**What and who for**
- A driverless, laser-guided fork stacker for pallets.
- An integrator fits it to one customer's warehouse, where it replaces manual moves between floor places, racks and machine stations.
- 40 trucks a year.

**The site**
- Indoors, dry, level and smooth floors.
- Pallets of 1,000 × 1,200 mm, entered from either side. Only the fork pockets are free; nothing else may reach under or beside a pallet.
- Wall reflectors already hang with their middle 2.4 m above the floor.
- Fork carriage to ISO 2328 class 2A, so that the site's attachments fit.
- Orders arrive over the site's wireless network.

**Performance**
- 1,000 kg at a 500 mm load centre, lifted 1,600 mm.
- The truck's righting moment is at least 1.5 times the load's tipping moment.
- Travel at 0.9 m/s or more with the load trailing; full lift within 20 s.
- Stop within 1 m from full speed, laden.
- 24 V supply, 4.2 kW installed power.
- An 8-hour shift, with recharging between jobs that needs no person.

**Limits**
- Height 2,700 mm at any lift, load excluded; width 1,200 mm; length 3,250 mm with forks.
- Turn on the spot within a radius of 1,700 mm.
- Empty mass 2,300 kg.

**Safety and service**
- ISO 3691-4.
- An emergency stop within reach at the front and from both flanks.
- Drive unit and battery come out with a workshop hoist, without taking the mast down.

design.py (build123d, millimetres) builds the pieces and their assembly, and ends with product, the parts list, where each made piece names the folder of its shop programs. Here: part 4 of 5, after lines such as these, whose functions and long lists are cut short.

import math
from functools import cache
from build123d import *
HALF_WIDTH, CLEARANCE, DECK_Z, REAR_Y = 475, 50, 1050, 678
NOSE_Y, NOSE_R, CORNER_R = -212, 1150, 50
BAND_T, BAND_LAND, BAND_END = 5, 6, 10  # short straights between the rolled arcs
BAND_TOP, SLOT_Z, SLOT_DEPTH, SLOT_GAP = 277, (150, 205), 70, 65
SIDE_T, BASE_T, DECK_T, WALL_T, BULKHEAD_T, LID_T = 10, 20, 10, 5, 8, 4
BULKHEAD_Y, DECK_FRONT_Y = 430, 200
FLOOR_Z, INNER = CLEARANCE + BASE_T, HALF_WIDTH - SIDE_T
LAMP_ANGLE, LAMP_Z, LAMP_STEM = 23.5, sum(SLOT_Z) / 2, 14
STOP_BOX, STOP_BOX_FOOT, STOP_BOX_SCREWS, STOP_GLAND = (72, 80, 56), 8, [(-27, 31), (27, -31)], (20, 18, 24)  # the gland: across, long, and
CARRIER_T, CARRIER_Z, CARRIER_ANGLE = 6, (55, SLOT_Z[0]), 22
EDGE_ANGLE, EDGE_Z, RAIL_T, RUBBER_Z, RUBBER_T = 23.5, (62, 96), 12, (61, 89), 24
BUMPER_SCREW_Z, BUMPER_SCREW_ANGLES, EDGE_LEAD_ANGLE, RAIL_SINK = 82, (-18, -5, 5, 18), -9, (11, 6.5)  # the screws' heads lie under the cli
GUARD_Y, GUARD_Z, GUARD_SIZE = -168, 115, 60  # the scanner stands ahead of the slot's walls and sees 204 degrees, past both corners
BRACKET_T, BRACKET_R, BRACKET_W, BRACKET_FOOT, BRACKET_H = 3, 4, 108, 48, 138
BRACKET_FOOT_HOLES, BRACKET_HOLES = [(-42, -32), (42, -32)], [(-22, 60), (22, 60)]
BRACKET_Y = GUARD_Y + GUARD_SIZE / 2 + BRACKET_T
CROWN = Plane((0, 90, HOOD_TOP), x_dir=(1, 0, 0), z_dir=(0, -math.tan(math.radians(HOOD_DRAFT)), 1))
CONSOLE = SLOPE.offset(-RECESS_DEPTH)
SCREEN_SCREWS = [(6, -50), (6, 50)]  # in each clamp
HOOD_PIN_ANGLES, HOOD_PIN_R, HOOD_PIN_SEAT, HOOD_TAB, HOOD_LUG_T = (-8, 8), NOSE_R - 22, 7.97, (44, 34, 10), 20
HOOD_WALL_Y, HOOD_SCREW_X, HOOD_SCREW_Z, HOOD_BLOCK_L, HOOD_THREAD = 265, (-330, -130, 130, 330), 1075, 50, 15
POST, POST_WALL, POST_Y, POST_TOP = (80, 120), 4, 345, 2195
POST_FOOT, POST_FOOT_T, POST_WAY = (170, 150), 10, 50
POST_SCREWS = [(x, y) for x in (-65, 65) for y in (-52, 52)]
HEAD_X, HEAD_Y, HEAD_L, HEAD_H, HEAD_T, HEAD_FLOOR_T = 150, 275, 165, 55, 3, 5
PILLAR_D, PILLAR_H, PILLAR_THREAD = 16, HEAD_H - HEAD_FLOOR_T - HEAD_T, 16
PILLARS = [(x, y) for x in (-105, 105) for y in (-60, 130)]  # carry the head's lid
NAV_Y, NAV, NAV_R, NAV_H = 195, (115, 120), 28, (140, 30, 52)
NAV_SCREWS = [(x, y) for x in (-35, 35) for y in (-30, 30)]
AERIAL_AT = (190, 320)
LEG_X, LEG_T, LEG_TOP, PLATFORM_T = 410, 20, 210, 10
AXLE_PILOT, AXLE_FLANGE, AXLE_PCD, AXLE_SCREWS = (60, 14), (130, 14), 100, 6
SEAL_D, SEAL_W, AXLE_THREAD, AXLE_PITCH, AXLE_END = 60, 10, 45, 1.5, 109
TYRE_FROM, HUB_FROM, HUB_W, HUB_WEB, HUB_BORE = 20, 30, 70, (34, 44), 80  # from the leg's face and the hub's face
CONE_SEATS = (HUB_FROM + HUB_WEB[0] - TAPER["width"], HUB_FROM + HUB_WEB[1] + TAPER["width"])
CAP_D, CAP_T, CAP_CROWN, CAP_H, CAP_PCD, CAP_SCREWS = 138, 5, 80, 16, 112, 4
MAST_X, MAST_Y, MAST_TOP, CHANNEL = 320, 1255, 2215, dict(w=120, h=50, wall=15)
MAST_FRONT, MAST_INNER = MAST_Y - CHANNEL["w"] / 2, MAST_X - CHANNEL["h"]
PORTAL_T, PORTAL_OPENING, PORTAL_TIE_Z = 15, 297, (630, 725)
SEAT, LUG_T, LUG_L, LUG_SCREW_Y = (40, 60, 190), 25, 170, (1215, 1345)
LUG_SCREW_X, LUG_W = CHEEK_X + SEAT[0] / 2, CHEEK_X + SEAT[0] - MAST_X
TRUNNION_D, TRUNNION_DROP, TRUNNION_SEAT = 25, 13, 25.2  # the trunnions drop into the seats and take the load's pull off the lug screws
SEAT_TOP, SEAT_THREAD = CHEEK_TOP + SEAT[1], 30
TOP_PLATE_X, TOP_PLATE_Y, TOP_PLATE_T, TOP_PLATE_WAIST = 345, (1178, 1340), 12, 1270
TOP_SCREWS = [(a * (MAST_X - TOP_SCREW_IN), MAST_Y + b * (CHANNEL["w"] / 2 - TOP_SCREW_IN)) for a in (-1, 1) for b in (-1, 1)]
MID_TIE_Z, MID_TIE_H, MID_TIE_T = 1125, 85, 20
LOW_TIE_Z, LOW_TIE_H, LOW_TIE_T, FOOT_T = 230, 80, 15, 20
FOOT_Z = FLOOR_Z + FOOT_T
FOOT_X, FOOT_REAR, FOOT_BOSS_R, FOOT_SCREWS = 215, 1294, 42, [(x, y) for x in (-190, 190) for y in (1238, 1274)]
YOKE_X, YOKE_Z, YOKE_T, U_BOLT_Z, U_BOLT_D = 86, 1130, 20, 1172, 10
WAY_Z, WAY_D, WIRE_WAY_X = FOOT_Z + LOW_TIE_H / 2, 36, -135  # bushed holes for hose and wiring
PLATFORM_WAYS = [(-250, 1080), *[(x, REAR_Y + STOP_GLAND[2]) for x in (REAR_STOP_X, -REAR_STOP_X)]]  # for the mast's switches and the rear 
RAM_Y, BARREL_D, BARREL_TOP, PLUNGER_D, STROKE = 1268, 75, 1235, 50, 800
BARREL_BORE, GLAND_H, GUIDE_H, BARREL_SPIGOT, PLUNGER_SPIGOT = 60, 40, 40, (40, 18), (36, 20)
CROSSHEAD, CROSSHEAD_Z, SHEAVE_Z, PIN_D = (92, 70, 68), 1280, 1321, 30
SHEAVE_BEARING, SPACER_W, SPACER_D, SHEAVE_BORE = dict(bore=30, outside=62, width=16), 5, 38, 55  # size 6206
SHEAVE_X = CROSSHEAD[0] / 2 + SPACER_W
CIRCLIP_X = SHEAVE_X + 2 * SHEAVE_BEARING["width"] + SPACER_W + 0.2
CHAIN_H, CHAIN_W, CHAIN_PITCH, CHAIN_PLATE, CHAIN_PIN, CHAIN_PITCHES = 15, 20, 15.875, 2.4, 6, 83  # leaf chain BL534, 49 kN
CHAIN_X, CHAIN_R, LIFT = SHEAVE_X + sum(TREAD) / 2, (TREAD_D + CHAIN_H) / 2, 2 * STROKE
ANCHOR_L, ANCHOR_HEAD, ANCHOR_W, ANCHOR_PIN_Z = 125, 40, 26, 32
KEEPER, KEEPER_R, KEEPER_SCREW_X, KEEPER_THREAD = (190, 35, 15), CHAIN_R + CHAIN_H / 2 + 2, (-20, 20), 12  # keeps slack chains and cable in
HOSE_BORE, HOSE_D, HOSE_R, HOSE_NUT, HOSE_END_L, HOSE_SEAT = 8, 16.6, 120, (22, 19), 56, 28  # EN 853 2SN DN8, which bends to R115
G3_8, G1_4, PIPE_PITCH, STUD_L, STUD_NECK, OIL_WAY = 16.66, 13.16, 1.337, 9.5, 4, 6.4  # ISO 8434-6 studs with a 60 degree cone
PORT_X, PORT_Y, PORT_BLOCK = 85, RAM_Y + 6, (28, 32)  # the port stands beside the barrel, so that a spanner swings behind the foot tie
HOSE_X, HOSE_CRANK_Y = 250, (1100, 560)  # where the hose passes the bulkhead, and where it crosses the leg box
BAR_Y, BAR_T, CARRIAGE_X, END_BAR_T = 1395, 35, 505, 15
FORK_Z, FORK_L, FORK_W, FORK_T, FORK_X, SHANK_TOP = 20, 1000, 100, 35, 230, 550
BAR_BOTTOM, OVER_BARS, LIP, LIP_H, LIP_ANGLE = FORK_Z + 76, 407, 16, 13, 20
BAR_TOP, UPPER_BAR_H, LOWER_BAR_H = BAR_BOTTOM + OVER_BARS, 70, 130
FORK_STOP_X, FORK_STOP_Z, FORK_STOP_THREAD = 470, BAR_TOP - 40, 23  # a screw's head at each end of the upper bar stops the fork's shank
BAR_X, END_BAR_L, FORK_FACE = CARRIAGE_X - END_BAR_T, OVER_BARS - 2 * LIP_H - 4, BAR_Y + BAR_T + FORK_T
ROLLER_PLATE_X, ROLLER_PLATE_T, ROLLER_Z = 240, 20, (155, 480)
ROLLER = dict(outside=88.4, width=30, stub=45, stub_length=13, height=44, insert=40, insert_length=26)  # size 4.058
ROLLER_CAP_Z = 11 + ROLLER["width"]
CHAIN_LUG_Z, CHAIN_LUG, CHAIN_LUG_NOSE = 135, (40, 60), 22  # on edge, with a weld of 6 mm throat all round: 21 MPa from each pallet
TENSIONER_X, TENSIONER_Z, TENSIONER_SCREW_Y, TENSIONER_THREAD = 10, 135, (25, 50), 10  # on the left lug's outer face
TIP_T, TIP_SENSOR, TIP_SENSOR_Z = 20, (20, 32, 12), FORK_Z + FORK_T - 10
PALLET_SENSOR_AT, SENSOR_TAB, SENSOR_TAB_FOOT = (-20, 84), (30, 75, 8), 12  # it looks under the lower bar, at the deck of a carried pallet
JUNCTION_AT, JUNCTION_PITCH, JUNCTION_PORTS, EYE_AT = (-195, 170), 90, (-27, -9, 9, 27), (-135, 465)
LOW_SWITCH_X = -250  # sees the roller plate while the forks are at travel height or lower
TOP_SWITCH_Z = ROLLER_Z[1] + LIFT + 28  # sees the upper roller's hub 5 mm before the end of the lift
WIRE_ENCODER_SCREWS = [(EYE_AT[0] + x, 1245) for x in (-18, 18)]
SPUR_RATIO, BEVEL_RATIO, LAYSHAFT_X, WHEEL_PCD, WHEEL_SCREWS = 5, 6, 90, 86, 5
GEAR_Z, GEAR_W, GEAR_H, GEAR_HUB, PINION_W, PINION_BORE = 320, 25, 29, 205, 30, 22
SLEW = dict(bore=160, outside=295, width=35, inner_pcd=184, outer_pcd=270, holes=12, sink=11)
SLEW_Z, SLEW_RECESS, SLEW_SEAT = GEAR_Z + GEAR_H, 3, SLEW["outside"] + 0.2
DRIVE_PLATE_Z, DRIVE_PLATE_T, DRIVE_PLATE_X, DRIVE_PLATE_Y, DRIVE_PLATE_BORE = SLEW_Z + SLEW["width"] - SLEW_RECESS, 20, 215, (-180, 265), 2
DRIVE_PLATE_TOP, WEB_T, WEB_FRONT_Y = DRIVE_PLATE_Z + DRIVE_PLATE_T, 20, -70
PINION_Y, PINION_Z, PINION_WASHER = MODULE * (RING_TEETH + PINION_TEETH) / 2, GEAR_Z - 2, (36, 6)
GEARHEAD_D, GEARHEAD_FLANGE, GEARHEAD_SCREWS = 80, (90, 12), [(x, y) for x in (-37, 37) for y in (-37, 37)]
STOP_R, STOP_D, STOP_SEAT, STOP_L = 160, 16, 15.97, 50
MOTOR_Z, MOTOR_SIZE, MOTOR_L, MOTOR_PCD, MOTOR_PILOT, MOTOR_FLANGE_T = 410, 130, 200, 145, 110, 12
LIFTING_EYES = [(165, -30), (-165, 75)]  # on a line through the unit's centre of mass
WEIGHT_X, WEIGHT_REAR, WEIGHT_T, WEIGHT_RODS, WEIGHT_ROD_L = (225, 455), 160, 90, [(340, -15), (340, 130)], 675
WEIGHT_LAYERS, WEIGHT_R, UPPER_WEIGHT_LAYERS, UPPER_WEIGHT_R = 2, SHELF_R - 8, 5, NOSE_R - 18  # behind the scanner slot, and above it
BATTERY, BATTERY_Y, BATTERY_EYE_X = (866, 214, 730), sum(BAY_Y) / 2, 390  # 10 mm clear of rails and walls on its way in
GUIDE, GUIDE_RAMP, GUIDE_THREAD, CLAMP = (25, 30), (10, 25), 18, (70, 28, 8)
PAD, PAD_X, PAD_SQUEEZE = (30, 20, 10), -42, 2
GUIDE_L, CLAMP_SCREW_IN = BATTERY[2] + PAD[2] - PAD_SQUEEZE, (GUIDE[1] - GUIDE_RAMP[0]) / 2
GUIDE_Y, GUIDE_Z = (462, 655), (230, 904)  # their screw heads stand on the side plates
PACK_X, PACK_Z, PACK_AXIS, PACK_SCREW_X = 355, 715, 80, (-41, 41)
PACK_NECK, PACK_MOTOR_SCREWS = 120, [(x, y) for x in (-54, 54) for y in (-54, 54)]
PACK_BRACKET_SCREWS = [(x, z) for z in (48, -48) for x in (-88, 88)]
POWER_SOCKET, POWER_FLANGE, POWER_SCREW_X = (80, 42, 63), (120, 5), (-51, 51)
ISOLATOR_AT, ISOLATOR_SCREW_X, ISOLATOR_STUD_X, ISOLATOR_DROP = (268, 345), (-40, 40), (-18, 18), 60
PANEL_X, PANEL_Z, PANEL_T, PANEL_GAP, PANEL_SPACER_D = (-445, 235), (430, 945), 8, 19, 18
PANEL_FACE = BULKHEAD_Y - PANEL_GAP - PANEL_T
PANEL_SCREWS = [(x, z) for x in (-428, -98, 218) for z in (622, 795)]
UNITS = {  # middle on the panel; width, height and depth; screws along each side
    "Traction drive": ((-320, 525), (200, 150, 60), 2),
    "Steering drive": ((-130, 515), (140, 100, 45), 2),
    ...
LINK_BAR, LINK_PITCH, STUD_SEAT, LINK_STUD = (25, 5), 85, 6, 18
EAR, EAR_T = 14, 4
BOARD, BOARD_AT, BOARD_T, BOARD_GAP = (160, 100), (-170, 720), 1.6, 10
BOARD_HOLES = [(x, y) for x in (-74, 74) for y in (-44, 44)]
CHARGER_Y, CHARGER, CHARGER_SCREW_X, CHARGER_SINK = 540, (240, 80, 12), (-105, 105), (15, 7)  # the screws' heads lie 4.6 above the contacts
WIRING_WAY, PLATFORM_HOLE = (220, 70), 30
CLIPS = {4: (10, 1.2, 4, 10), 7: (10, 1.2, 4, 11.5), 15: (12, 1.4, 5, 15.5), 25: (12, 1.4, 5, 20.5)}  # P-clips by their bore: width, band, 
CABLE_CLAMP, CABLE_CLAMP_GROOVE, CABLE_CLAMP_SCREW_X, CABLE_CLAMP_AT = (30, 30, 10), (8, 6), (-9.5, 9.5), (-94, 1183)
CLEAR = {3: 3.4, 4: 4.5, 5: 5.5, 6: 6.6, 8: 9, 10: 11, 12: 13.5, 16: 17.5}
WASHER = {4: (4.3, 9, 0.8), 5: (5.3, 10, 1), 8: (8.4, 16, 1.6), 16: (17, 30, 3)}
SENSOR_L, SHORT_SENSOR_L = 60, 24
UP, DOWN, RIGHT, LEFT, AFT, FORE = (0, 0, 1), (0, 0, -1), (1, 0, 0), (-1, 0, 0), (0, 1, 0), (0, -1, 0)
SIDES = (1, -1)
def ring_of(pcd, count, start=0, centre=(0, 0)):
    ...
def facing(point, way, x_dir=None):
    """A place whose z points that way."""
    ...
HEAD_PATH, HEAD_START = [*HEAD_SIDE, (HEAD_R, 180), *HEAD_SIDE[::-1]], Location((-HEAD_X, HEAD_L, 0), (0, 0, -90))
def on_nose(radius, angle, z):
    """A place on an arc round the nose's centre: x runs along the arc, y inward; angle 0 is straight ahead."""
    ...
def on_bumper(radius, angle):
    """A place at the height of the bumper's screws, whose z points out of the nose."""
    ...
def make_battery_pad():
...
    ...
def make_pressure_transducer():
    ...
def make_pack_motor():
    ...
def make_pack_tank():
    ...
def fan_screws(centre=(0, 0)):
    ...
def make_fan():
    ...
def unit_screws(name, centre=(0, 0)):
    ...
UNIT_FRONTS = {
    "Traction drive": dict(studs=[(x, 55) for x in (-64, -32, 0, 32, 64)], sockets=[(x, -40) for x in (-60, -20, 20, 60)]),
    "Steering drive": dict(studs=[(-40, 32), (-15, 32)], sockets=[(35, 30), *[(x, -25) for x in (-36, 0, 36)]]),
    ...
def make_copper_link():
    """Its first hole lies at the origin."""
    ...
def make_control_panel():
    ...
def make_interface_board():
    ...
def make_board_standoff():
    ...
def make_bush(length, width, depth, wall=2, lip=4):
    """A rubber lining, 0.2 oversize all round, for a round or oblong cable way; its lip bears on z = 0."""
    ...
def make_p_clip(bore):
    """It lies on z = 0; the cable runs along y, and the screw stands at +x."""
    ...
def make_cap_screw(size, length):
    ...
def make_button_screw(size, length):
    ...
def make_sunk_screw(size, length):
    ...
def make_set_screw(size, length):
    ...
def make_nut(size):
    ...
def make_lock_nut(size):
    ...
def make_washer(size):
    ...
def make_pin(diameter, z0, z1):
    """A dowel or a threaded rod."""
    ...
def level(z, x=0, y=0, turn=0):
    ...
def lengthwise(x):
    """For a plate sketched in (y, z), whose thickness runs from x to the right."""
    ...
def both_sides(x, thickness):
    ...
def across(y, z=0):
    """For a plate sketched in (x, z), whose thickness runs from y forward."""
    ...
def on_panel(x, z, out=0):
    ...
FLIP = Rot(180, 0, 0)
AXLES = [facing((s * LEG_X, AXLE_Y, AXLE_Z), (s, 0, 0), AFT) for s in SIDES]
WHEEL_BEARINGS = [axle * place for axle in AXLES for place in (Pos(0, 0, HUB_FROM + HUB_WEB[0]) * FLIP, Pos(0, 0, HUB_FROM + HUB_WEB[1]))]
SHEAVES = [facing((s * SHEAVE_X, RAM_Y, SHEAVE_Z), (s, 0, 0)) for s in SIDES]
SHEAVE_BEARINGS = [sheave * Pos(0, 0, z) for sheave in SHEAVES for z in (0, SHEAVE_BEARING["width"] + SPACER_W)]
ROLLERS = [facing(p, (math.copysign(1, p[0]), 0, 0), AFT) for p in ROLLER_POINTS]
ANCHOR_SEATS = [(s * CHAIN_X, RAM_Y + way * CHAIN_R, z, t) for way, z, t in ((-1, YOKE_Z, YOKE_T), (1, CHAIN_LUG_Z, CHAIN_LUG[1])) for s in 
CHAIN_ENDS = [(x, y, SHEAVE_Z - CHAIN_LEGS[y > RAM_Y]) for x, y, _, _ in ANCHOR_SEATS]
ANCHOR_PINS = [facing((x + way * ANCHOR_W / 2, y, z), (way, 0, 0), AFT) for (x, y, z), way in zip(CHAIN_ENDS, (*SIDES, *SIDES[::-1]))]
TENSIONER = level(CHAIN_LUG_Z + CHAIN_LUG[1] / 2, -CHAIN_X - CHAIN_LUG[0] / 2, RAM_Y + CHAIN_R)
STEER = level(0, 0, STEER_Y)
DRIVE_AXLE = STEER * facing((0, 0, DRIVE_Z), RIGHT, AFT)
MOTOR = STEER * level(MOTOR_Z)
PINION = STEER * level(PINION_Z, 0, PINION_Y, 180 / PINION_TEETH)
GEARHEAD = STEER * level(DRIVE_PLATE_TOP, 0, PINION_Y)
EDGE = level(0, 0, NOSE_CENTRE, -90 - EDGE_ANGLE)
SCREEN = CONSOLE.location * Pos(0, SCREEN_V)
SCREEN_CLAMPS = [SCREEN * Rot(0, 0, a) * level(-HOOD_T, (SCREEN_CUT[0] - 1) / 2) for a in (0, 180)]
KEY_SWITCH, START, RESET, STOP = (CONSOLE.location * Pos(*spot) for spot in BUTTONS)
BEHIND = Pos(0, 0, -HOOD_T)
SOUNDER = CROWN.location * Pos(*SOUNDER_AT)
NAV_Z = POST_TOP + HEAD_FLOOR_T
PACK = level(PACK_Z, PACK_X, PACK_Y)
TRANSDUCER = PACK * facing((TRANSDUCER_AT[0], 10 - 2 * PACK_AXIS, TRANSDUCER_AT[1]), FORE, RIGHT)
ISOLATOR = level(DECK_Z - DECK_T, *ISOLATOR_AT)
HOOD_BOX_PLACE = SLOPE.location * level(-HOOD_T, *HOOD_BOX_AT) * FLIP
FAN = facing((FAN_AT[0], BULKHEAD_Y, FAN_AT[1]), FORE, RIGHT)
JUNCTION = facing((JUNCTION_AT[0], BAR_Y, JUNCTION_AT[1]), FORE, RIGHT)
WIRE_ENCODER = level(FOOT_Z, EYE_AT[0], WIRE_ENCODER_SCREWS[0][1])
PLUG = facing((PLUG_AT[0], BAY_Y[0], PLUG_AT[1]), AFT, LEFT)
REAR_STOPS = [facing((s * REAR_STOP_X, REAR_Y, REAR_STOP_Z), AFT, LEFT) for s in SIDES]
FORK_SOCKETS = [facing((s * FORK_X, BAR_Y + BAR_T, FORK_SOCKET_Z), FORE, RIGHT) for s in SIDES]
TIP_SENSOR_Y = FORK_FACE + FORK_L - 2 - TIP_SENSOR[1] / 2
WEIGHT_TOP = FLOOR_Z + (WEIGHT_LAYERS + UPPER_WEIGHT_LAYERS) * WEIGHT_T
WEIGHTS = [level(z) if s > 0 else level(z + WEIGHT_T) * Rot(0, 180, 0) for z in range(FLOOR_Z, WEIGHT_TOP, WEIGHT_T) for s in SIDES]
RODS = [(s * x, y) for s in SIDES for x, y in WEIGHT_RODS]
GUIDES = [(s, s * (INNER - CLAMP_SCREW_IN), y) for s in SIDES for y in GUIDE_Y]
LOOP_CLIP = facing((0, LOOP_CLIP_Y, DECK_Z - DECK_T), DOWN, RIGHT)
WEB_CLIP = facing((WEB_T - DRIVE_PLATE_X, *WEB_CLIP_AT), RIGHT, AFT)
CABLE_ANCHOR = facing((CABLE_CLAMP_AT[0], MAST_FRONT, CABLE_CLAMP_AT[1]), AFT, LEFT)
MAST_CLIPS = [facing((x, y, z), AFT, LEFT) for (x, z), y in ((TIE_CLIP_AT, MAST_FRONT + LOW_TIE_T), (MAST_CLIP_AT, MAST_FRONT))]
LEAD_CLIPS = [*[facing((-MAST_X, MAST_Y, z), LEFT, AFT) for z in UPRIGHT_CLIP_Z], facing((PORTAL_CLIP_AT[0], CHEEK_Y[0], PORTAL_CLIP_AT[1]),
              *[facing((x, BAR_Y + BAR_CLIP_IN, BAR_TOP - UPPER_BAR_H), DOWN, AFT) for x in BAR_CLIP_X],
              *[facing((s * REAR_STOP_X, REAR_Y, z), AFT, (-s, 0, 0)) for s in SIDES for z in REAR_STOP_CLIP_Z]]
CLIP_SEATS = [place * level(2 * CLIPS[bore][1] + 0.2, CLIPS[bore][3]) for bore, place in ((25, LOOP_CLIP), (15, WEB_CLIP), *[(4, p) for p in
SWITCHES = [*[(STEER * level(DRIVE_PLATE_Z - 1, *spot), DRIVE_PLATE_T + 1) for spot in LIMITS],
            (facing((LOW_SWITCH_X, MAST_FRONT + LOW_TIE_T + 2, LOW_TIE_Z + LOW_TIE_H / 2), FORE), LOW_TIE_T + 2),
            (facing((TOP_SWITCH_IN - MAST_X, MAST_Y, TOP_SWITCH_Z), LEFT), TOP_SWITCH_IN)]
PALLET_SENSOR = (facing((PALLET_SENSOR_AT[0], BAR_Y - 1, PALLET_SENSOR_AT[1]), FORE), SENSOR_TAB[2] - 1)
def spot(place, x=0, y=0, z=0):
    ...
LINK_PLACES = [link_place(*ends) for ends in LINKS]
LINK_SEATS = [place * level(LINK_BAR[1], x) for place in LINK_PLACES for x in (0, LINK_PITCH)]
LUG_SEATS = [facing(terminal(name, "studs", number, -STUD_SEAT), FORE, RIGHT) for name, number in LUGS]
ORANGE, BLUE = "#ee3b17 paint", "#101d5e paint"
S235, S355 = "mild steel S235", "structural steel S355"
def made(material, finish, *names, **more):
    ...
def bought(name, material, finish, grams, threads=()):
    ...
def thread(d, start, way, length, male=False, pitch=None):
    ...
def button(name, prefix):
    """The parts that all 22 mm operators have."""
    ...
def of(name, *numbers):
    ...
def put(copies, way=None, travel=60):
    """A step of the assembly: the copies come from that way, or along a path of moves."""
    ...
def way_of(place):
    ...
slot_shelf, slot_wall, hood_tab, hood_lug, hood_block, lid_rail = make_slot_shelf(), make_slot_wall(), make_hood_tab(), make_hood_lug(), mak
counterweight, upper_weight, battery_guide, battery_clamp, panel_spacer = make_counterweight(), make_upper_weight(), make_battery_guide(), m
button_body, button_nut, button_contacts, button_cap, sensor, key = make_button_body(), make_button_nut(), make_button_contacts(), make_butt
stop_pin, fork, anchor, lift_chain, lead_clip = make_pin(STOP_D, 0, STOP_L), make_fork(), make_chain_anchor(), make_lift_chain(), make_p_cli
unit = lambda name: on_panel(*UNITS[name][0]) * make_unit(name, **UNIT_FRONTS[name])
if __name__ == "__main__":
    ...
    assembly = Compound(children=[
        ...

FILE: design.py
        *[p * counterweight for p in WEIGHTS[:2 * WEIGHT_LAYERS]],  # Counterweight
        *[p * upper_weight for p in WEIGHTS[2 * WEIGHT_LAYERS:]],  # Upper weight
        *[level(CLEARANCE + 2 + WEIGHT_ROD_L, *p) * make_pin(16, -WEIGHT_ROD_L, 0) for p in RODS],  # Weight rod
        *[level(WEIGHT_TOP, *p) * make_washer(16) for p in RODS],  # Weight washer
        *[level(WEIGHT_TOP + WASHER[16][2], *p) * make_lock_nut(16) for p in RODS],  # Weight nut
        CARRIER_START * make_bumper_carrier(),  # Bumper carrier-1
        EDGE * make_safety_edge_rail(),  # Safety edge rail-1
        EDGE * make_safety_edge_rubber(),  # Safety edge rubber-1
        *[on_bumper(NOSE_R + CARRIER_T + RAIL_T - RAIL_SINK[1], a) * make_cap_screw(6, 20) for a in BUMPER_SCREW_ANGLES],  # Bumper screw
        on_nose(NOSE_R - BAND_T, EDGE_LEAD_ANGLE, BUMPER_SCREW_Z) * Rot(-90, 0, 0) * make_bush(CLEAR[6], CLEAR[6], BAND_T + CARRIER_T - 1, 1.3, 2.7),  # Bumper bush-1
        level(FLOOR_Z, 0, BRACKET_Y) * make_scanner_bracket(),  # Scanner bracket-1
        level(GUARD_Z, 0, GUARD_Y) * make_obstacle_scanner(),  # Obstacle scanner-1
        *[facing((x, BRACKET_Y, FLOOR_Z + z), AFT) * make_cap_screw(4, 10) for x, z in BRACKET_HOLES],  # Obstacle scanner screw
        *[level(FLOOR_Z + BRACKET_T, x, BRACKET_Y + y) * make_cap_screw(6, 20) for x, y in BRACKET_FOOT_HOLES],  # Bracket screw
        level(0) * make_hood(),  # Hood-1
        *[on_nose(HOOD_PIN_R, a, BAND_TOP) * hood_lug for a in HOOD_PIN_ANGLES],  # Hood lug
        *[lengthwise(x - HOOD_LUG_T / 2) * Pos(HOOD_WALL_Y - WALL_T, HOOD_SCREW_Z) * hood_block for x in HOOD_SCREW_X],  # Hood block
        *[facing((x, HOOD_WALL_Y, HOOD_SCREW_Z), AFT) * make_button_screw(6, 16) for x in HOOD_SCREW_X],  # Hood screw
        HOOD_BOX_PLACE * make_hood_box(),  # Hood box-1
        SCREEN * make_screen_case(),  # Screen case-1
        SCREEN * level(3) * make_screen_glass(),  # Screen glass-1
        *[p * make_screen_clamp() for p in SCREEN_CLAMPS],  # Screen clamp
        *[p * level(-20, *at) * FLIP * make_cap_screw(4, 20) for p in SCREEN_CLAMPS for at in SCREEN_SCREWS],  # Screen screw
        KEY_SWITCH * make_key_switch_body(),  # Key switch body-1
        KEY_SWITCH * BEHIND * button_nut,  # Key switch nut-1
        KEY_SWITCH * button_contacts,  # Key switch contacts-1
        *[p * button_body for p in (START, RESET)],  # Push button body
        START * button_cap,  # Start button cap-1
        RESET * button_cap,  # Reset button cap-1
        *[p * BEHIND * button_nut for p in (START, RESET)],  # Push button nut
        *[p * button_contacts for p in (START, RESET)],  # Push button contacts
        STOP * button_body,  # Stop button body-1
        STOP * make_stop_head(),  # Stop button head-1
        STOP * BEHIND * button_nut,  # Stop button nut-1
        STOP * button_contacts,  # Stop button contacts-1
        *[p * make_rear_stop_box() for p in REAR_STOPS],  # Rear stop box
        *[p * level(STOP_BOX[2]) * make_stop_head() for p in REAR_STOPS],  # Rear stop head
        *[p * level(STOP_BOX_FOOT, *at) * make_cap_screw(4, 12) for p in REAR_STOPS for at in STOP_BOX_SCREWS],  # Rear stop screw
        SOUNDER * make_sounder(),  # Sounder-1
        SOUNDER * BEHIND * button_nut,  # Sounder nut-1
        level(DECK_Z, *AERIAL_AT) * make_aerial(),  # Aerial-1
        level(DECK_Z - DECK_T, *AERIAL_AT) * button_nut,  # Aerial nut-1
        level(DECK_Z, 0, POST_Y) * make_post_foot(),  # Post foot-1
        level(DECK_Z + POST_FOOT_T, 0, POST_Y) * make_post(),  # Post-1
        *[level(DECK_Z + POST_FOOT_T, x, POST_Y + y) * make_cap_screw(10, 20) for x, y in POST_SCREWS],  # Post screw
        level(POST_TOP, 0, HEAD_Y) * make_head_floor(),  # Head floor-1
        level(POST_TOP, 0, HEAD_Y) * HEAD_START * make_head_rim(),  # Head rim-1
        across(HEAD_Y + HEAD_L, POST_TOP + HEAD_H / 2) * make_head_back(),  # Head back-1
        *[level(NAV_Z, x, HEAD_Y + y) * make_head_pillar() for x, y in PILLARS],  # Head pillar
        level(NAV_Z + PILLAR_H, 0, HEAD_Y) * make_head_lid(),  # Head lid-1
        *[level(POST_TOP + HEAD_H, x, HEAD_Y + y) * make_button_screw(6, 16) for x, y in PILLARS],  # Head screw
        level(NAV_Z, 0, NAV_Y) * make_navigation_scanner_body(),  # Navigation scanner body-1
        level(NAV_Z + NAV_H[0], 0, NAV_Y) * make_navigation_scanner_cap(),  # Navigation scanner cap-1
        level(NAV_Z + NAV_H[0] + NAV_H[1], 0, NAV_Y) * make_navigation_scanner_head(),  # Navigation scanner head-1
        *[level(POST_TOP, x, NAV_Y + y) * FLIP * make_cap_screw(6, 12) for x, y in NAV_SCREWS],  # Navigation scanner screw
        *[p * make_stub_axle() for p in AXLES],  # Stub axle
        *[p * level(AXLE_FLANGE[1], *at) * make_cap_screw(12, 30) for p in AXLES for at in ring_of(AXLE_PCD, AXLE_SCREWS)],  # Axle screw
        *[p * level(HUB_FROM) * make_wheel_hub() for p in AXLES],  # Wheel hub
        *[p * level(TYRE_FROM) * make_tyre_band() for p in AXLES],  # Tyre band
        *[p * level(TYRE_FROM) * make_load_tyre() for p in AXLES],  # Load tyre
        *[p * make_wheel_bearing_cup() for p in WHEEL_BEARINGS],  # Wheel bearing cup
        *[p * make_wheel_bearing_cone() for p in WHEEL_BEARINGS],  # Wheel bearing cone
        *[p * level(HUB_FROM + 1) * make_wheel_seal() for p in AXLES],  # Wheel seal
        *[p * level(CONE_SEATS[1]) * make_axle_nut() for p in AXLES],  # Axle nut
        *[p * level(HUB_FROM + HUB_W) * make_hub_cap() for p in AXLES],  # Hub cap
        *[p * level(HUB_FROM + HUB_W + CAP_T, *at) * make_button_screw(6, 16) for p in AXLES for at in ring_of(CAP_PCD, CAP_SCREWS, 45)],  # Hub cap screw
        *[p * level(HUB_FROM + HUB_W + CAP_H) * make_button_screw(6, 6) for p in AXLES],  # Grease plug
        level(FLOOR_Z, MAST_X, MAST_Y, 90) * make_upright(),  # Upright-1
        level(FLOOR_Z, -MAST_X, MAST_Y, -90) * make_switch_upright(),  # Switch upright-1
        level(MAST_TOP) * make_top_plate(),  # Top plate-1
        *[level(MAST_TOP + TOP_PLATE_T, *p) * make_sunk_screw(8, 25) for p in TOP_SCREWS],  # Top plate screw
        across(MAST_FRONT, MID_TIE_Z) * make_middle_tie(),  # Middle tie-1
        across(MAST_FRONT + LOW_TIE_T, LOW_TIE_Z + LOW_TIE_H / 2) * make_lower_tie(),  # Lower tie-1
        across(MAST_FRONT + LOW_TIE_T, WAY_Z) * make_foot_tie(),  # Foot tie-1
        level(FLOOR_Z) * make_mast_foot(),  # Mast foot-1
        level(YOKE_Z) * make_yoke(),  # Yoke-1
        *[p * make_mast_lug() for p in (level(SEAT_TOP, MAST_X, MAST_FRONT), level(SEAT_TOP + LUG_T, -MAST_X, MAST_FRONT) * Rot(0, 180, 0))],  # Mast lug

        *[facing((s * MAST_X, MAST_Y, SEAT_TOP - TRUNNION_DROP), (s, 0, 0)) * make_trunnion() for s in SIDES],  # Trunnion
        *[level(SEAT_TOP + LUG_T, s * LUG_SCREW_X, y) * make_cap_screw(16, 50) for s in SIDES for y in LUG_SCREW_Y],  # Lug screw
        *[level(FOOT_Z, *p) * make_cap_screw(12, 35) for p in FOOT_SCREWS],  # Foot screw
        level(FOOT_Z, 0, RAM_Y) * make_cylinder_barrel(),  # Cylinder barrel-1
        level(CROSSHEAD_Z, 0, RAM_Y) * make_plunger(),  # Cylinder plunger-1
        level(0) * make_hose(),  # Hose-1
        *[p * make_hose_end() for p in (BARREL_PORT, PACK_PORT)],  # Hose end
        facing((0, RAM_Y + BARREL_SPIGOT[0] / 2 + 20, FLOOR_Z + FOOT_T / 2), AFT) * make_set_screw(8, 20),  # Barrel set screw-1
        level(U_BOLT_Z, 0, RAM_Y) * make_u_bolt(),  # U-bolt-1
        *[facing((s * U_BOLT_R, MAST_FRONT - MID_TIE_T, U_BOLT_Z), FORE) * make_lock_nut(10) for s in SIDES],  # U-bolt nut
        level(CROSSHEAD_Z, 0, RAM_Y) * make_crosshead(),  # Crosshead-1
        level(SHEAVE_Z + PIN_D / 2 + 12, 0, RAM_Y) * make_set_screw(8, 12),  # Pin set screw-1
        facing((0, RAM_Y + PLUNGER_SPIGOT[0] / 2 + 16, CROSSHEAD_Z + PLUNGER_SPIGOT[1] / 2), AFT) * make_set_screw(8, 16),  # Plunger set screw-1
        facing((0, RAM_Y, SHEAVE_Z), RIGHT) * make_sheave_pin(),  # Sheave pin-1
        *[p * make_sheave() for p in SHEAVES],  # Sheave
        *[p * make_sheave_bearing_inner() for p in SHEAVE_BEARINGS],  # Sheave bearing inner
        *[p * make_sheave_bearing_outer() for p in SHEAVE_BEARINGS],  # Sheave bearing outer
        *[p * level(-SPACER_W) * make_sheave_spacer() for p in SHEAVE_BEARINGS],  # Sheave spacer
        *[p * level(CIRCLIP_X - SHEAVE_X) * make_circlip() for p in SHEAVES],  # Circlip
        level(SHEAVE_Z - KEEPER[2] / 2, 0, RAM_Y + CROSSHEAD[1] / 2) * make_sheave_keeper(),  # Sheave keeper-1
        *[facing((x, RAM_Y + CROSSHEAD[1] / 2 + KEEPER[1], SHEAVE_Z), AFT) * make_cap_screw(6, 45) for x in KEEPER_SCREW_X],  # Keeper screw
        *[level(z - ANCHOR_PIN_Z, x, y) * anchor for x, y, z in CHAIN_ENDS],  # Chain anchor
        *[level(z + t, x, y) * make_nut(16) for x, y, z, t in ANCHOR_SEATS],  # Anchor lock nut
        *[level(z, x, y) * FLIP * make_nut(16) for x, y, z, t in ANCHOR_SEATS],  # Anchor nut
        *[Pos(*at) * lift_chain for at in CHAIN_ENDS],  # Lift chain
        *[p * make_anchor_pin() for p in ANCHOR_PINS],  # Anchor pin
        *[p * facing((0, 0, -ANCHOR_W - 1), AFT, RIGHT) * make_anchor_split_pin() for p in ANCHOR_PINS],  # Anchor split pin
        WIRE_ENCODER * make_wire_encoder(),  # Wire encoder-1
        *[level(FOOT_Z + 6, *p) * make_cap_screw(6, 20) for p in WIRE_ENCODER_SCREWS],  # Wire encoder screw
        *[p * sensor for p, _ in SWITCHES[:3]],  # Proximity switch
        SWITCHES[3][0] * make_sensor(SHORT_SENSOR_L, 2),  # Top proximity switch-1
        *[p * level(z) * make_nut(12) for p, z in (*SWITCHES, PALLET_SENSOR)],  # Sensor nut
        level(BAR_TOP, 0, BAR_Y) * make_upper_bar(),  # Upper bar-1
        level(BAR_BOTTOM, 0, BAR_Y) * make_lower_bar(),  # Lower bar-1
        *[level(BAR_BOTTOM + LIP_H + 2, s * (BAR_X + END_BAR_T / 2), BAR_Y + BAR_T / 2) * make_end_bar() for s in SIDES],  # End bar
        *[p * make_roller_plate() for p in both_sides(ROLLER_PLATE_X, ROLLER_PLATE_T)],  # Roller plate
        *[level(CHAIN_LUG_Z, s * CHAIN_X, RAM_Y + CHAIN_R) * make_chain_lug() for s in SIDES],  # Chain lug
        TENSIONER * make_cable_tensioner(),  # Cable tensioner-1
        *[TENSIONER * facing((-EAR_T, y, 0), LEFT) * make_cap_screw(5, 12) for y in TENSIONER_SCREW_Y],  # Tensioner screw
        Pos(PALLET_SENSOR_AT[0]) * across(BAR_Y, PALLET_SENSOR_AT[1]) * make_sensor_tab(),  # Sensor tab-1
        *[p * make_roller_stub() for p in ROLLERS],  # Roller stub
        *[p * make_roller_ring() for p in ROLLERS],  # Roller ring
        *[p * make_roller_cap() for p in ROLLERS],  # Roller cap
        *[level(0, s * FORK_X, BAR_Y + BAR_T) * fork for s in SIDES],  # Fork
        *[level(BAR_TOP, s * FORK_X, BAR_Y + BAR_T - LIP / 2 - 2) * make_fork_pin() for s in SIDES],  # Fork pin
        *[facing((s * FORK_STOP_X, BAR_Y + BAR_T, FORK_STOP_Z), AFT) * make_cap_screw(12, 20) for s in SIDES],  # Fork stop
        *[level(TIP_SENSOR_Z, s * FORK_X, TIP_SENSOR_Y) * make_tip_sensor() for s in SIDES],  # Tip sensor
        *[p * make_fork_socket() for p in FORK_SOCKETS],  # Fork socket
        *[p * make_fork_plug() for p in FORK_SOCKETS],  # Fork plug
        PALLET_SENSOR[0] * sensor,  # Pallet sensor-1
        JUNCTION * make_junction_box(),  # Junction box-1
        *[JUNCTION * level(EAR_T, 0, s * JUNCTION_PITCH / 2) * make_cap_screw(5, 12) for s in SIDES],  # Junction screw
        facing((EYE_AT[0], BAR_Y, EYE_AT[1]), FORE, UP) * make_wire_eye(),  # Wire eye-1
        STEER * make_gearbox_case(),  # Gearbox case-1
        DRIVE_AXLE * level(COVER_X) * make_gearbox_cover(),  # Gearbox cover-1
        *[DRIVE_AXLE * level(x) * make_gearbox_bearing() for x in OUTPUT_BEARING_X],  # Gearbox bearing
        DRIVE_AXLE * level(OUTPUT_BEARING_X[0] - 11) * make_gearbox_seal(),  # Gearbox seal-1
        STEER * make_gearbox_input(),  # Gearbox input-1
        STEER * level(0, LAYSHAFT_X) * make_gearbox_layshaft(),  # Gearbox layshaft-1
        DRIVE_AXLE * make_gearbox_output(),  # Gearbox output-1
        DRIVE_AXLE * make_drive_rim(),  # Drive rim-1
        DRIVE_AXLE * make_drive_tyre(),  # Drive tyre-1
        *[DRIVE_AXLE * level(-4, *p) * FLIP * make_cap_screw(12, 30) for p in ring_of(WHEEL_PCD, WHEEL_SCREWS)],  # Wheel screw
        MOTOR * make_motor_housing(),  # Motor housing-1
        MOTOR * make_motor_stator(),  # Motor stator-1
        *[MOTOR * level(z) * make_motor_bearing() for z in (2, MOTOR_L - 20)],  # Motor bearing
        MOTOR * make_motor_rotor(),  # Motor rotor-1
        MOTOR * level(MOTOR_L) * make_brake_magnet(),  # Brake magnet-1
        MOTOR * level(MOTOR_L) * make_brake_disc(),  # Brake disc-1
        MOTOR * level(MOTOR_L + 48) * make_motor_encoder(),  # Motor encoder-1
        *[MOTOR * level(MOTOR_FLANGE_T, *p) * make_cap_screw(8, 25) for p in MOTOR_SCREWS],  # Motor screw
        *[p * key for p in (MOTOR * level(-36), PINION * level(PINION_W / 2 + 1))],  # Key
        STEER * level(GEAR_Z) * make_ring_gear(),  # Ring gear-1
        STEER * level(SLEW_Z) * make_slewing_inner_ring(),  # Slewing inner ring-1
        STEER * level(SLEW_Z) * make_slewing_outer_ring(),  # Slewing outer ring-1
        *[STEER * level(SLEW_Z + SLEW["width"] - SLEW["sink"], *p) * make_cap_screw(10, 70) for p in SLEW_SCREWS],  # Inner ring screw
        STEER * level(DRIVE_PLATE_Z) * make_drive_plate(),  # Drive plate-1
        *[STEER * level(DRIVE_PLATE_TOP, *p) * make_cap_screw(10, 35) for p in OUTER_SCREWS],  # Outer ring screw
        *[STEER * level(DRIVE_PLATE_TOP, *p) * make_cap_screw(12, 40) for p in PLATE_SCREWS],  # Drive plate screw
        *[STEER * level(DRIVE_PLATE_TOP, *p) * make_lifting_eye() for p in LIFTING_EYES],  # Lifting eye
        *[STEER * p * stop_pin for p in (level(DRIVE_PLATE_Z - 4 - STOP_L, 0, -STOP_R), *[level(DRIVE_PLATE_TOP - STOP_L, *at) for at in STOP_PINS])],  # Stop pin
        GEARHEAD * make_steering_gearmotor(),  # Steering gearmotor-1
        PINION * make_steering_shaft(),  # Steering shaft-1
        *[GEARHEAD * level(GEARHEAD_FLANGE[1], *p) * make_cap_screw(8, 25) for p in GEARHEAD_SCREWS],  # Gearmotor screw
        PINION * make_steering_pinion(),  # Steering pinion-1
        PINION * FLIP * make_pinion_washer(),  # Pinion washer-1
        PINION * FLIP * level(PINION_WASHER[1]) * make_cap_screw(8, 20),  # Pinion screw-1
        level(LEG_TOP, 0, BATTERY_Y) * make_battery(),  # Battery-1
        PLUG * make_battery_plug(),  # Battery plug-1
        PLUG * make_battery_socket(),  # Battery socket-1
        *[PLUG * level(-BULKHEAD_T - POWER_FLANGE[1], x) * FLIP * make_cap_screw(6, 12) for x in POWER_SCREW_X],  # Battery socket screw
        ISOLATOR * make_isolator_body(),  # Isolator body-1
        ISOLATOR * make_isolator_knob(),  # Isolator knob-1
        *[ISOLATOR * level(-EAR_T, x) * FLIP * make_cap_screw(5, 12) for x in ISOLATOR_SCREW_X],  # Isolator screw
        *[facing((s * INNER, y - s * GUIDE[0] / 2, LEG_TOP), (0, s, 0), (-s, 0, 0)) * battery_guide for s, _, y in GUIDES],  # Battery guide
        *[facing((s * HALF_WIDTH, y, z), (s, 0, 0)) * make_button_screw(8, 25) for s, _, y in GUIDES for z in GUIDE_Z],  # Guide screw
        *[level(LEG_TOP + GUIDE_L, x, y, 90 - 90 * s) * battery_clamp for s, x, y in GUIDES],  # Battery clamp
        *[level(LEG_TOP + GUIDE_L, x + s * PAD_X, y) * make_battery_pad() for s, x, y in GUIDES],  # Battery pad
        *[level(LEG_TOP + GUIDE_L + CLAMP[2], x, y) * make_cap_screw(8, 20) for _, x, y in GUIDES],  # Clamp screw
        level(CLEARANCE, 0, CHARGER_Y) * make_charging_plate(),  # Charging plate-1
        *[level(CLEARANCE - CHARGER[2] + CHARGER_SINK[1], x, CHARGER_Y) * FLIP * make_button_screw(8, 20) for x in CHARGER_SCREW_X],  # Charging plate screw
        PACK * make_pack_manifold(),  # Pack manifold-1
        PACK * level(0, 0, -PACK_AXIS) * make_pack_motor(),  # Pack motor-1
        PACK * level(0, 0, -PACK_AXIS) * make_pack_tank(),  # Pack tank-1
        *[PACK * level(45, x, y - PACK_AXIS) * make_cap_screw(6, 20) for x, y in PACK_MOTOR_SCREWS],  # Pump motor screw
        Pos(PACK_X) * across(BULKHEAD_Y, PACK_Z) * make_pack_bracket(),  # Pack bracket-1
        *[facing((PACK_X + x, BULKHEAD_Y, PACK_Z), AFT) * make_sunk_screw(10, 25) for x in PACK_SCREW_X],  # Pack screw
        *[PACK * facing((x, 0, z), FORE) * make_cap_screw(8, 20) for x, z in PACK_BRACKET_SCREWS],  # Pack bracket screw
        TRANSDUCER * make_pressure_transducer(),  # Pressure transducer-1
        FAN * make_fan(),  # Fan-1
        *[FAN * level(25, *p) * make_cap_screw(4, 30) for p in fan_screws()],  # Fan screw
        across(PANEL_FACE + PANEL_T) * make_control_panel(),  # Control panel-1
        *[facing((x, BULKHEAD_Y, z), FORE) * panel_spacer for x, z in PANEL_SCREWS],  # Panel spacer
        *[on_panel(*p) * make_cap_screw(8, 35) for p in PANEL_SCREWS],  # Panel screw
        unit("Traction drive"),  # Traction drive-1
        unit("Steering drive"),  # Steering drive-1
        unit("Converter"),  # Converter-1
        unit("Safety relay"),  # Safety relay-1
        unit("Minus bar"),  # Minus bar-1
        unit("Pump contactor"),  # Pump contactor-1
        unit("Computer"),  # Computer-1
        unit("Radio"),  # Radio-1
        unit("Main contactor"),  # Main contactor-1
        unit("Main fuse"),  # Main fuse-1
        unit("Steering fuse"),  # Steering fuse-1
        unit("Drive fuses"),  # Drive fuses-1
        unit("Precharge unit"),  # Precharge unit-1
        unit("Charge contactor"),  # Charge contactor-1
        unit("Console socket"),  # Console socket-1
        *[on_panel(*p, EAR_T) * make_cap_screw(5, 12) for name in UNITS for p in unit_screws(name, UNITS[name][0])],  # Unit screw
        *[p * make_copper_link() for p in LINK_PLACES],  # Copper link
        *[p * make_washer(8) for p in LINK_SEATS + LUG_SEATS],  # Terminal washer
        *[p * level(WASHER[8][2]) * make_nut(8) for p in LINK_SEATS + LUG_SEATS],  # Terminal nut
        *[on_panel(*BOARD_AT) * Pos(*p) * make_board_standoff() for p in BOARD_HOLES],  # Board standoff
        on_panel(*BOARD_AT, BOARD_GAP) * make_interface_board(),  # Interface board-1
        *[on_panel(*BOARD_AT, BOARD_GAP + BOARD_T) * Pos(*p) * make_cap_screw(3, 6) for p in BOARD_HOLES],  # Board screw
        facing((WIRE_WAY_X / 2, BULKHEAD_Y, WAY_Z), FORE, RIGHT) * make_bush(*WIRING_WAY, BULKHEAD_T),  # Wiring bush-1
        *[facing((x, MAST_FRONT + LOW_TIE_T, WAY_Z), AFT) * make_bush(WAY_D, WAY_D, LOW_TIE_T + PORTAL_T) for x in (WIRE_WAY_X, PORT_X)],  # Mast bush
        facing((HOSE_X, BULKHEAD_Y, WAY_Z), FORE) * make_bush(WAY_D, WAY_D, BULKHEAD_T),  # Hose bush-1
        *[level(LEG_TOP, *at) * make_bush(PLATFORM_HOLE, PLATFORM_HOLE, PLATFORM_T) for at in PLATFORM_WAYS],  # Platform bush
        *[p * make_bush(POST_WAY, POST_WAY, DECK_T) for p in (level(DECK_Z - DECK_T, 0, POST_Y) * FLIP, level(NAV_Z, 0, POST_Y))],  # Post bush
        LOOP_CLIP * make_p_clip(25),  # Loop clip-1
        WEB_CLIP * make_p_clip(15),  # Harness clip-1
        CABLE_ANCHOR * make_cable_clamp(),  # Cable clamp-1
        *[CABLE_ANCHOR * level(CABLE_CLAMP[2], x) * make_cap_screw(4, 16) for x in CABLE_CLAMP_SCREW_X],  # Cable clamp screw
        *[p * make_p_clip(7) for p in MAST_CLIPS],  # Mast clip
        *[p * lead_clip for p in LEAD_CLIPS],  # Lead clip
        *[p * make_washer(5) for p in CLIP_SEATS[:2]],  # Clip washer
        *[p * level(WASHER[5][2]) * make_cap_screw(5, 10) for p in CLIP_SEATS[:2]],  # Clip screw
        *[p * make_washer(4) for p in CLIP_SEATS[2:]],  # Mast clip washer
        *[p * level(WASHER[4][2]) * make_cap_screw(4, 8) for p in CLIP_SEATS[2:]],  # Mast clip screw
    ])

    every = lambda name, count: of(name, *range(1, count + 1))
    GEARBOX = "upright spur and bevel gearbox 30:1 for a 250 mm drive wheel, 450 N m, oil filled"
    SERVO = "servo motor 24 V 1.5 kW, 6 N m at 2500 rpm, 130 flange, with 14 N m spring brake, spring-return hand release, brake microswitch and safety encoder"
    GEARMOTOR = "servo gearmotor 24 V 250 W, planetary 50:1, 36 N m, with absolute safety encoder"
    SLEWING = "crossed roller slewing bearing 160 x 295 x 35, sealed, static 173 kN"
    CYLINDER = "single-acting hydraulic lift cylinder, 50 plunger x 800, 180 bar, with hose-burst valve"
    POWER_PACK = "hydraulic power pack 24 V 2.2 kW, 6 l/min, relief 165 bar, 3 l tank, with check and proportional lowering valves"
    NAVIGATION, SCREEN_UNIT = "laser navigation scanner 360 degrees, 24 V 36 W, 115 x 120 x 222", "8 inch touch panel 24 V 8 W"
    SAFETY_EDGE, PUSH_BUTTON = "safety edge 8.2 kohm that clips into a curved aluminium rail", "industrial push button 22 mm, momentary, 1 NO"
    KEY_UNIT, STOP_UNIT = "panel key switch 22 mm, 2 positions, 10 A", "latching emergency stop button, red 40 mm mushroom, 22 mm stem, 2 NC"
    REAR_STOP_UNIT = "surface-mounted emergency stop station 72 x 80, latching red 40 mm mushroom, 2 NC, with cable gland"
    SOUNDER_UNIT, AERIAL_UNIT = "panel sounder 24 V 2 W, 22 mm stem", "WLAN swivel aerial with bulkhead foot"
    TYRE, DRIVE_WHEEL = "press-on polyurethane tyre 280 x 100 x 170, 2000 kg", "polyurethane drive wheel 250 x 80, five bolts, 1500 kg"
    WHEEL_BEARING, BALL_BEARING = "taper roller bearing 30210, 50 x 90 x 21.75", "ball bearing 6206-2RS, 30 x 62 x 16"
    COMBINED, FORK = "combined mast roller bearing 4.058, 88.4 mm, with weld-in stub", "forged fork ISO 2328 class 2A, 1000 x 100 x 35, with lock pin, sensor pocket and cable way"
    HOSE = f"hydraulic hose assembly DN8, 2 x G 3/8 swivel, {round(hose_line().length + 2 * HOSE_SEAT, -1):.0f} mm, 350 bar"
    ANCHOR, ISOLATOR_UNIT = "anchor bolt M16 with pin and split pin for leaf chain BL534, 49 kN", "battery isolator switch 400 A, breaks under load, with padlockable knob"
    SCREWS = {
        "ISO4762 M3x6": ["Board screw"], "ISO4762 M4x8": ["Mast clip screw"], "ISO4762 M4x10": ["Obstacle scanner screw"], "ISO4762 M4x12": ["Rear stop screw"],
        "ISO4762 M4x16": ["Cable clamp screw"], "ISO4762 M4x20": ["Screen screw"], "ISO4762 M4x30": ["Fan screw"],
        "ISO4762 M5x10": ["Clip screw"], "ISO4762 M5x12": ["Unit screw", "Junction screw", "Tensioner screw", "Isolator screw"],
        "ISO4762 M6x12": ["Navigation scanner screw", "Battery socket screw"], "ISO4762 M6x20": ["Bracket screw", "Wire encoder screw", "Bumper screw", "Pump motor screw"], "ISO4762 M6x45": ["Keeper screw"],
        "ISO4762 M8x20": ["Pinion screw", "Clamp screw", "Pack bracket screw"], "ISO4762 M8x25": ["Motor screw", "Gearmotor screw"], "ISO4762 M8x35": ["Panel screw"],
        "ISO4762 M10x20": ["Post screw"], "ISO10642 M10x25": ["Pack screw"], "ISO4762 M10x35": ["Outer ring screw"], "ISO4762 M10x70": ["Inner ring screw"],
        "ISO4762 M12x20": ["Fork stop"], "ISO4762 M12x30": ["Axle screw", "Wheel screw"], "ISO4762 M12x35": ["Foot screw"], "ISO4762 M12x40": ["Drive plate screw"], "ISO4762 M16x50": ["Lug screw"],
        "ISO7380 M6x16": ["Lid screw", "Hood screw", "Hub cap screw", "Head screw"], "ISO7380 M8x20": ["Charging plate screw"], "ISO10642 M8x25": ["Top plate screw"],
        "ISO4026 M8x12": ["Pin set screw"], "ISO4026 M8x16": ["Plunger set screw"], "ISO4026 M8x20": ["Barrel set screw"],
        "ISO7040 M10": ["U-bolt nut"], "ISO7040 M16": ["Weight nut"], "ISO4032 M8": ["Terminal nut"], "ISO4032 M16": ["Anchor nut", "Anchor lock nut"], "ISO4035 M12x1": ["Sensor nut"],
        "ISO7089 M4": ["Mast clip washer"], "ISO7089 M5": ["Clip washer"], "ISO7089 M8": ["Terminal washer"], "ISO7089 M16": ["Weight washer"], f"ROD M16x{WEIGHT_ROD_L}": ["Weight rod"], "ISO2338 8x28": ["Hood pin"],
    }
    sensor_thread = [thread(12, (0, 0, 0), UP, SENSOR_L - 10, True, 1)]
    stem_thread, ring_thread = [thread(22, (0, 0, -26), UP, 26, True, 1.5)], [thread(22, (0, 0, -6), UP, 6, False, 1.5)]
    stud_thread = lambda place: thread(G3_8, spot(place), way_of(place), STUD_L, True, PIPE_PITCH)
    terminal_threads = lambda name: [thread(8, (x, y, UNITS[name][1][2] - STUD_SEAT), UP, LINK_STUD, True) for x, y in UNIT_FRONTS[name]["studs"]]
    slope, crown = way_of(CONSOLE.location), way_of(CROWN.location)
    under_slope, under_crown = tuple(-v for v in slope), tuple(-v for v in crown)
    outward, sides = {1: RIGHT, 2: LEFT}, (1, 2)
    inward = {1: LEFT, 2: RIGHT}
    through_nose = lambda lift: [(0, 0, lift), (0, -800, 0)]
    clip = lambda n, way: [put(f"{name}-{n}", way, 30) for name in ("Lead clip", "Mast clip washer", "Mast clip screw")]
    mast_clip = lambda n: [put(f"Mast clip-{n}", AFT, 30), *[put(f"Mast clip {name}-{len(LEAD_CLIPS) + n}", AFT, 30) for name in ("washer", "screw")]]
    gearbox = ["Gearbox case-1", "Gearbox cover-1", *every("Gearbox bearing", 2), "Gearbox seal-1", "Gearbox input-1", "Gearbox layshaft-1", "Gearbox output-1"]
    servo = ["Motor housing-1", "Motor stator-1", *every("Motor bearing", 2), "Motor rotor-1", "Brake magnet-1", "Brake disc-1", "Motor encoder-1"]

    product = {
        "name": "Counterbalanced laser-guided pallet stacker",
        "yearly": 40,
        "pieces": {
            **made(S355, ORANGE, "Side plate", "Bulkhead", "Deck", "Drive web", "Leg plate", "Platform", "Cheek", "Portal", "Mast seat"),
            **made(S235, ORANGE, "Rear wall", "Hood wall", "Fender", "Lower band", "Upper band", "Slot shelf", "Slot wall", "Hood tab", "Lid rail", "Battery lid", "Bumper carrier"),
            **made(S235, BLUE, "Post", "Post foot", "Head floor", "Head rim", "Head back", "Head pillar", "Head lid"),
            **made(S355, BLUE, "Upright", "Top plate", "Middle tie", "Foot tie", "Mast foot", "Yoke", "Mast lug", "Trunnion"),
            **made(S355, BLUE, "Upper bar", "Lower bar", "End bar", "Roller plate", "Chain lug"),
            **made(S235, "dark grey paint", "Counterweight", "Upper weight"),
            **made(S235, "zinc steel", "Scanner bracket", "Battery guide", "Battery clamp", "U-bolt", "Sheave spacer", "Pack bracket"),
            **made(S355, "zinc steel", "Pinion washer"),
            **made(S355, "blackened steel", "Hub cap", "Sheave keeper"),
            **made("steel C45", BLUE, "Crosshead"),
            **made("steel C45", "blackened steel", "Sheave", "Ring gear"),
            **made("alloy steel 42CrMo4", "blackened steel", "Sheave pin", "Steering pinion"),
            **made("alloy steel 42CrMo4", "blackened steel", "Stub axle", threads=[thread(AXLE_THREAD, (0, 0, AXLE_END), DOWN, AXLE_END - CONE_SEATS[1] - 2, True, AXLE_PITCH)]),
            **made("ductile iron", "#b8bcc0 paint", "Wheel hub"),
            **made("ABS", BLUE, "Hood"),
            **made("ABS", "black plastic", "Hood lug"),
            **made("aluminium 6061-T6", "aluminium", "Hood block", "Control panel", "Panel spacer", "Cable clamp"),
            **made("copper", "tin", "Copper link"),
            **made("aluminium 5052-H32", "aluminium", "Rating plate"),

            **made("FR4", "green plastic", "Interface board"),
            **made(S355, ORANGE, "Base plate", threads=[thread(16, (*p, 0), UP, BASE_T) for p in RODS]),
            **made(S355, "blackened steel", "Drive plate", threads=[thread(12, (*p, 0), UP, DRIVE_PLATE_T, pitch=1) for p in LIMITS]),
            **made(S355, BLUE, "Switch upright", threads=[thread(12, (0, 0, TOP_SWITCH_Z - FLOOR_Z), AFT, CHANNEL["wall"], pitch=1)]),
            **made(S355, BLUE, "Lower tie", threads=[thread(12, (LOW_SWITCH_X, 0, 0), UP, LOW_TIE_T, pitch=1)]),
            **made(S355, BLUE, "Sensor tab", threads=[thread(12, (0, 0, 0), UP, SENSOR_TAB[2], pitch=1)]),
            **{name: {"bought": size} for size, names in SCREWS.items() for name in names},
            "Guide screw": {"bought": "ISO7380 M8x25", "finish": ORANGE},
            "Grease plug": {"bought": "ISO7380 M6x6", "finish": "zinc steel"},
            "Safety edge rail": bought(SAFETY_EDGE, "aluminium", "aluminium", 700),
            "Safety edge rubber": bought(SAFETY_EDGE, "rubber EPDM", "#26282a rubber", 600),
            **{f"{name} bush": bought(f"push-in rubber cable bush for a {size} hole", "rubber EPDM", "black rubber", grams)
               for name, size, grams in (("Bumper", 6.6, 1), ("Platform", PLATFORM_HOLE, 4), ("Mast", WAY_D, 10), ("Hose", WAY_D, 4), ("Post", POST_WAY, 6))},
            "Wiring bush": bought("rubber edge guard for 8 mm plate, 520 long", "rubber EPDM", "black rubber", 18),
            **{name: bought(f"nylon P-clip {bore} mm, {CLIPS[bore][0]} wide, M{CLIPS[bore][2]}, black", "pa6", "black plastic", grams)
               for name, bore, grams in (("Lead clip", 4, 0.6), ("Mast clip", 7, 0.7), ("Harness clip", 15, 1.6), ("Loop clip", 25, 2.3))},
            "Battery pad": bought("self-adhesive rubber pad 30 x 20 x 10, 60 Shore A", "rubber EPDM", "black rubber", 7),
            "Stop pin": bought("hardened dowel pin ISO 8734 16 x 50", "steel", "ground steel", 79),
            "Obstacle scanner": bought("safety laser scanner 270 degrees, 24 V 4 W, 60 x 60 x 86, with switched protective and warning fields", "pc", "black plastic", 250, [thread(4, p, FORE, 9) for p in GUARD_THREADS]),
            "Corner lamp": bought("screw-in LED flasher M8, 24 V 0.5 W, amber", "pc", "#f4d9a0 plastic", 6, [thread(8, (0, 0, -LAMP_STEM), UP, LAMP_STEM, True)]),
            "Screen case": bought(SCREEN_UNIT, "abs", "#e6e6dc plastic", 950),
            "Screen glass": bought(SCREEN_UNIT, "glass", "#7c8790 plastic", 110),
            "Screen clamp": bought(SCREEN_UNIT, "steel", "zinc steel", 90, [thread(4, (*at, -17), UP, 8) for at in SCREEN_SCREWS]),
            "Hood box": bought("terminal box 80 x 60 x 40 with a coiled 25-core lead (2 x 1.5 and 23 x 0.25 mm2), 2 m drawn out, and a keyed plug", "abs", "grey plastic", 550),
            **button(KEY_UNIT, "Key switch"), **button(PUSH_BUTTON, "Push button"), **button(STOP_UNIT, "Stop button"),
            "Start button cap": bought(PUSH_BUTTON, "pc", "white plastic", 3),
            "Reset button cap": bought(PUSH_BUTTON, "pc", "black plastic", 3),
            "Stop button head": bought(STOP_UNIT, "pa6", "red plastic", 14),
            "Rear stop box": bought(REAR_STOP_UNIT, "pc", "yellow plastic", 170),
            "Rear stop head": bought(REAR_STOP_UNIT, "pa6", "red plastic", 14),
            "Sounder": bought(SOUNDER_UNIT, "abs", "black plastic", 110, stem_thread),
            "Sounder nut": bought(SOUNDER_UNIT, "pa6", "grey plastic", 4, ring_thread),
            "Aerial": bought(AERIAL_UNIT, "abs", "black plastic", 70, stem_thread),
            "Aerial nut": bought(AERIAL_UNIT, "pa6", "grey plastic", 4, ring_thread),
            "Navigation scanner body": bought(NAVIGATION, "aluminium", "#3f9fe0 paint", 1800, [thread(6, (x, y, 0), UP, 10) for x, y in NAV_SCREWS]),
            "Navigation scanner cap": bought(NAVIGATION, "aluminium", "black paint", 350),
            "Navigation scanner head": bought(NAVIGATION, "pc", "black plastic", 250),
            "Tyre band": bought(TYRE, "steel", "steel", 3500),
            "Load tyre": bought(TYRE, "polyurethane", "#a8842a plastic", 4100),
            "Wheel bearing cup": bought(WHEEL_BEARING, "bearing steel", "ground steel", 190),
            "Wheel bearing cone": bought(WHEEL_BEARING, "bearing steel", "ground steel", 350),
            "Wheel seal": bought("shaft seal 60 x 90 x 10", "rubber NBR", "black rubber", 45),
            "Axle nut": bought("self-locking bearing nut M45 x 1.5", "steel", "zinc steel", 120, [thread(AXLE_THREAD, (0, 0, 0), UP, 10, False, AXLE_PITCH)]),
            "Cylinder barrel": bought(CYLINDER, "steel", BLUE, 17900, [stud_thread(Pos(0, -RAM_Y, -FOOT_Z) * BARREL_PORT)]),
            "Cylinder plunger": bought(CYLINDER, "steel", "chrome", 14500),
            "Sheave bearing inner": bought(BALL_BEARING, "bearing steel", "ground steel", 65),
            "Sheave bearing outer": bought(BALL_BEARING, "bearing steel", "ground steel", 135),
            "Circlip": bought("external circlip DIN 471 30 x 1.5", "spring steel", "blackened steel", 4),
            "Chain anchor": bought(ANCHOR, "steel", "blackened steel", 330, [thread(16, (0, 0, -ANCHOR_L), UP, ANCHOR_L, True)]),
            "Anchor pin": bought(ANCHOR, "steel", "ground steel", 8),
            "Anchor split pin": bought(ANCHOR, "steel", "zinc steel", 0.2),
            "Lift chain": bought(f"leaf chain BL534, {CHAIN_PITCHES} pitches, 49 kN, inner links at both ends", "steel", "blackened steel", 125),
            "Hose": {**bought(HOSE, "rubber with wire braid", "black rubber", 590), "flexible": True},
            "Hose end": bought(HOSE, "steel", "zinc steel", 98, [thread(G3_8, (0, 0, 0), UP, STUD_L, pitch=PIPE_PITCH)]),
            "Cable tensioner": bought("spring cable tensioner 30 N, 50 mm travel, with a clamp for 7 mm cable", "steel", "zinc steel", 160),
            "Lifting eye": bought("eye bolt DIN580 M10, 230 kg, steel C15E, zinc-plated", "steel", "zinc steel", 93, [thread(10, (0, 0, -17), UP, 17, True)]),
            "Wire encoder": bought("draw-wire encoder 2 m, CANopen, 24 V 1 W", "aluminium", "black paint", 750),
            "Proximity switch": bought("inductive proximity switch M12, 4 mm range, 24 V, PNP", "brass", "nickel", 30, sensor_thread),
            "Top proximity switch": bought("short inductive proximity switch M12 x 24, 4 mm range, 24 V, PNP", "brass", "nickel", 15, [thread(12, (0, 0, 0), UP, SHORT_SENSOR_L - 2, True, 1)]),
            "Pallet sensor": bought("photoelectric sensor M12, 24 V, PNP", "brass", "nickel", 30, sensor_thread),
            "Tip sensor": bought("self-testing photoelectric sensor 20 x 32 x 12, 24 V, output on while clear", "pbt", "black plastic", 15),
            "Fork socket": bought("flush M12 receptacle, 4 poles, keyed, 16 x 22", "brass", "nickel", 16, [thread(12, (0, 0, 0), DOWN, 11, pitch=1)]),
            "Fork plug": bought("angled M12 plug, 4 poles, keyed, moulded on a flexing PUR lead", "polyurethane", "black plastic", 18, [thread(12, (0, 0, 0), DOWN, 9, True, 1)]),
            "Junction box": bought("sensor junction box with four M12 ports", "pbt", "black plastic", 85),
            "Wire eye": bought("eye bolt M6 with long shank", "steel", "zinc steel", 18, [thread(6, (0, 0, -12), UP, 12, True)]),
            "Roller stub": bought(COMBINED, "steel", "steel", 720, [thread(ROLLER["insert"], (0, 0, ROLLER_CAP_Z), DOWN, ROLLER["insert_length"] + 2, pitch=1.5)]),
            "Roller cap": bought(COMBINED, "steel", "steel", 310, [thread(ROLLER["insert"], (0, 0, ROLLER_CAP_Z), DOWN, ROLLER["insert_length"], True, 1.5)]),
            "Roller ring": bought(COMBINED, "bearing steel", "ground steel", 750),
            "Fork": bought(FORK, "steel", "#4a4844 paint", 39000),
            "Fork pin": bought(FORK, "steel", "zinc steel", 75),
            "Gearbox case": bought(GEARBOX, "cast iron", "dark grey paint", 27000, [*[thread(10, (x, y, GEAR_Z), DOWN, 20) for x, y in SLEW_SCREWS], *[thread(8, (x, y, MOTOR_Z), DOWN, 18) for x, y in MOTOR_SCREWS]]),
            "Gearbox cover": bought(GEARBOX, "cast iron", "dark grey paint", 1400),
            "Gearbox bearing": bought(GEARBOX, "bearing steel", "ground steel", 430),
            "Gearbox seal": bought(GEARBOX, "rubber NBR", "black rubber", 40),
            "Gearbox input": bought(GEARBOX, "steel", "ground steel", 1000),
            "Gearbox layshaft": bought(GEARBOX, "steel", "ground steel", 3400),
            "Gearbox output": bought(GEARBOX, "steel", "ground steel", 4200, [thread(12, (x, y, 10), UP, 18) for x, y in ring_of(WHEEL_PCD, WHEEL_SCREWS)]),
            "Drive rim": bought(DRIVE_WHEEL, "cast iron", "dark grey paint", 6000),
            "Drive tyre": bought(DRIVE_WHEEL, "polyurethane", "#d69a1e plastic", 1800),
            "Motor housing": bought(SERVO, "aluminium", "black paint", 3400),
            "Motor stator": bought(SERVO, "copper", "copper", 5000),
            "Motor bearing": bought(SERVO, "bearing steel", "ground steel", 130),
            "Motor rotor": bought(SERVO, "steel", "steel", 4200),
            "Brake magnet": bought(SERVO, "steel", "zinc steel", 3200),
            "Brake disc": bought(SERVO, "aluminium", "dark grey plastic", 230),
            "Motor encoder": bought(SERVO, "aluminium", "black plastic", 150),
            "Key": bought("parallel key DIN 6885 A 6 x 6 x 25", "steel", "steel", 7),
            "Slewing outer ring": bought(SLEWING, "bearing steel", "ground steel", 6500, [thread(10, (x, y, SLEW["width"]), DOWN, SLEW["width"]) for x, y in OUTER_SCREWS]),
            "Slewing inner ring": bought(SLEWING, "bearing steel", "ground steel", 4900),
            "Steering gearmotor": bought(GEARMOTOR, "aluminium", "black paint", 4600),
            "Steering shaft": bought(GEARMOTOR, "steel", "ground steel", 420, [thread(8, (0, 0, 1), UP, 19)]),
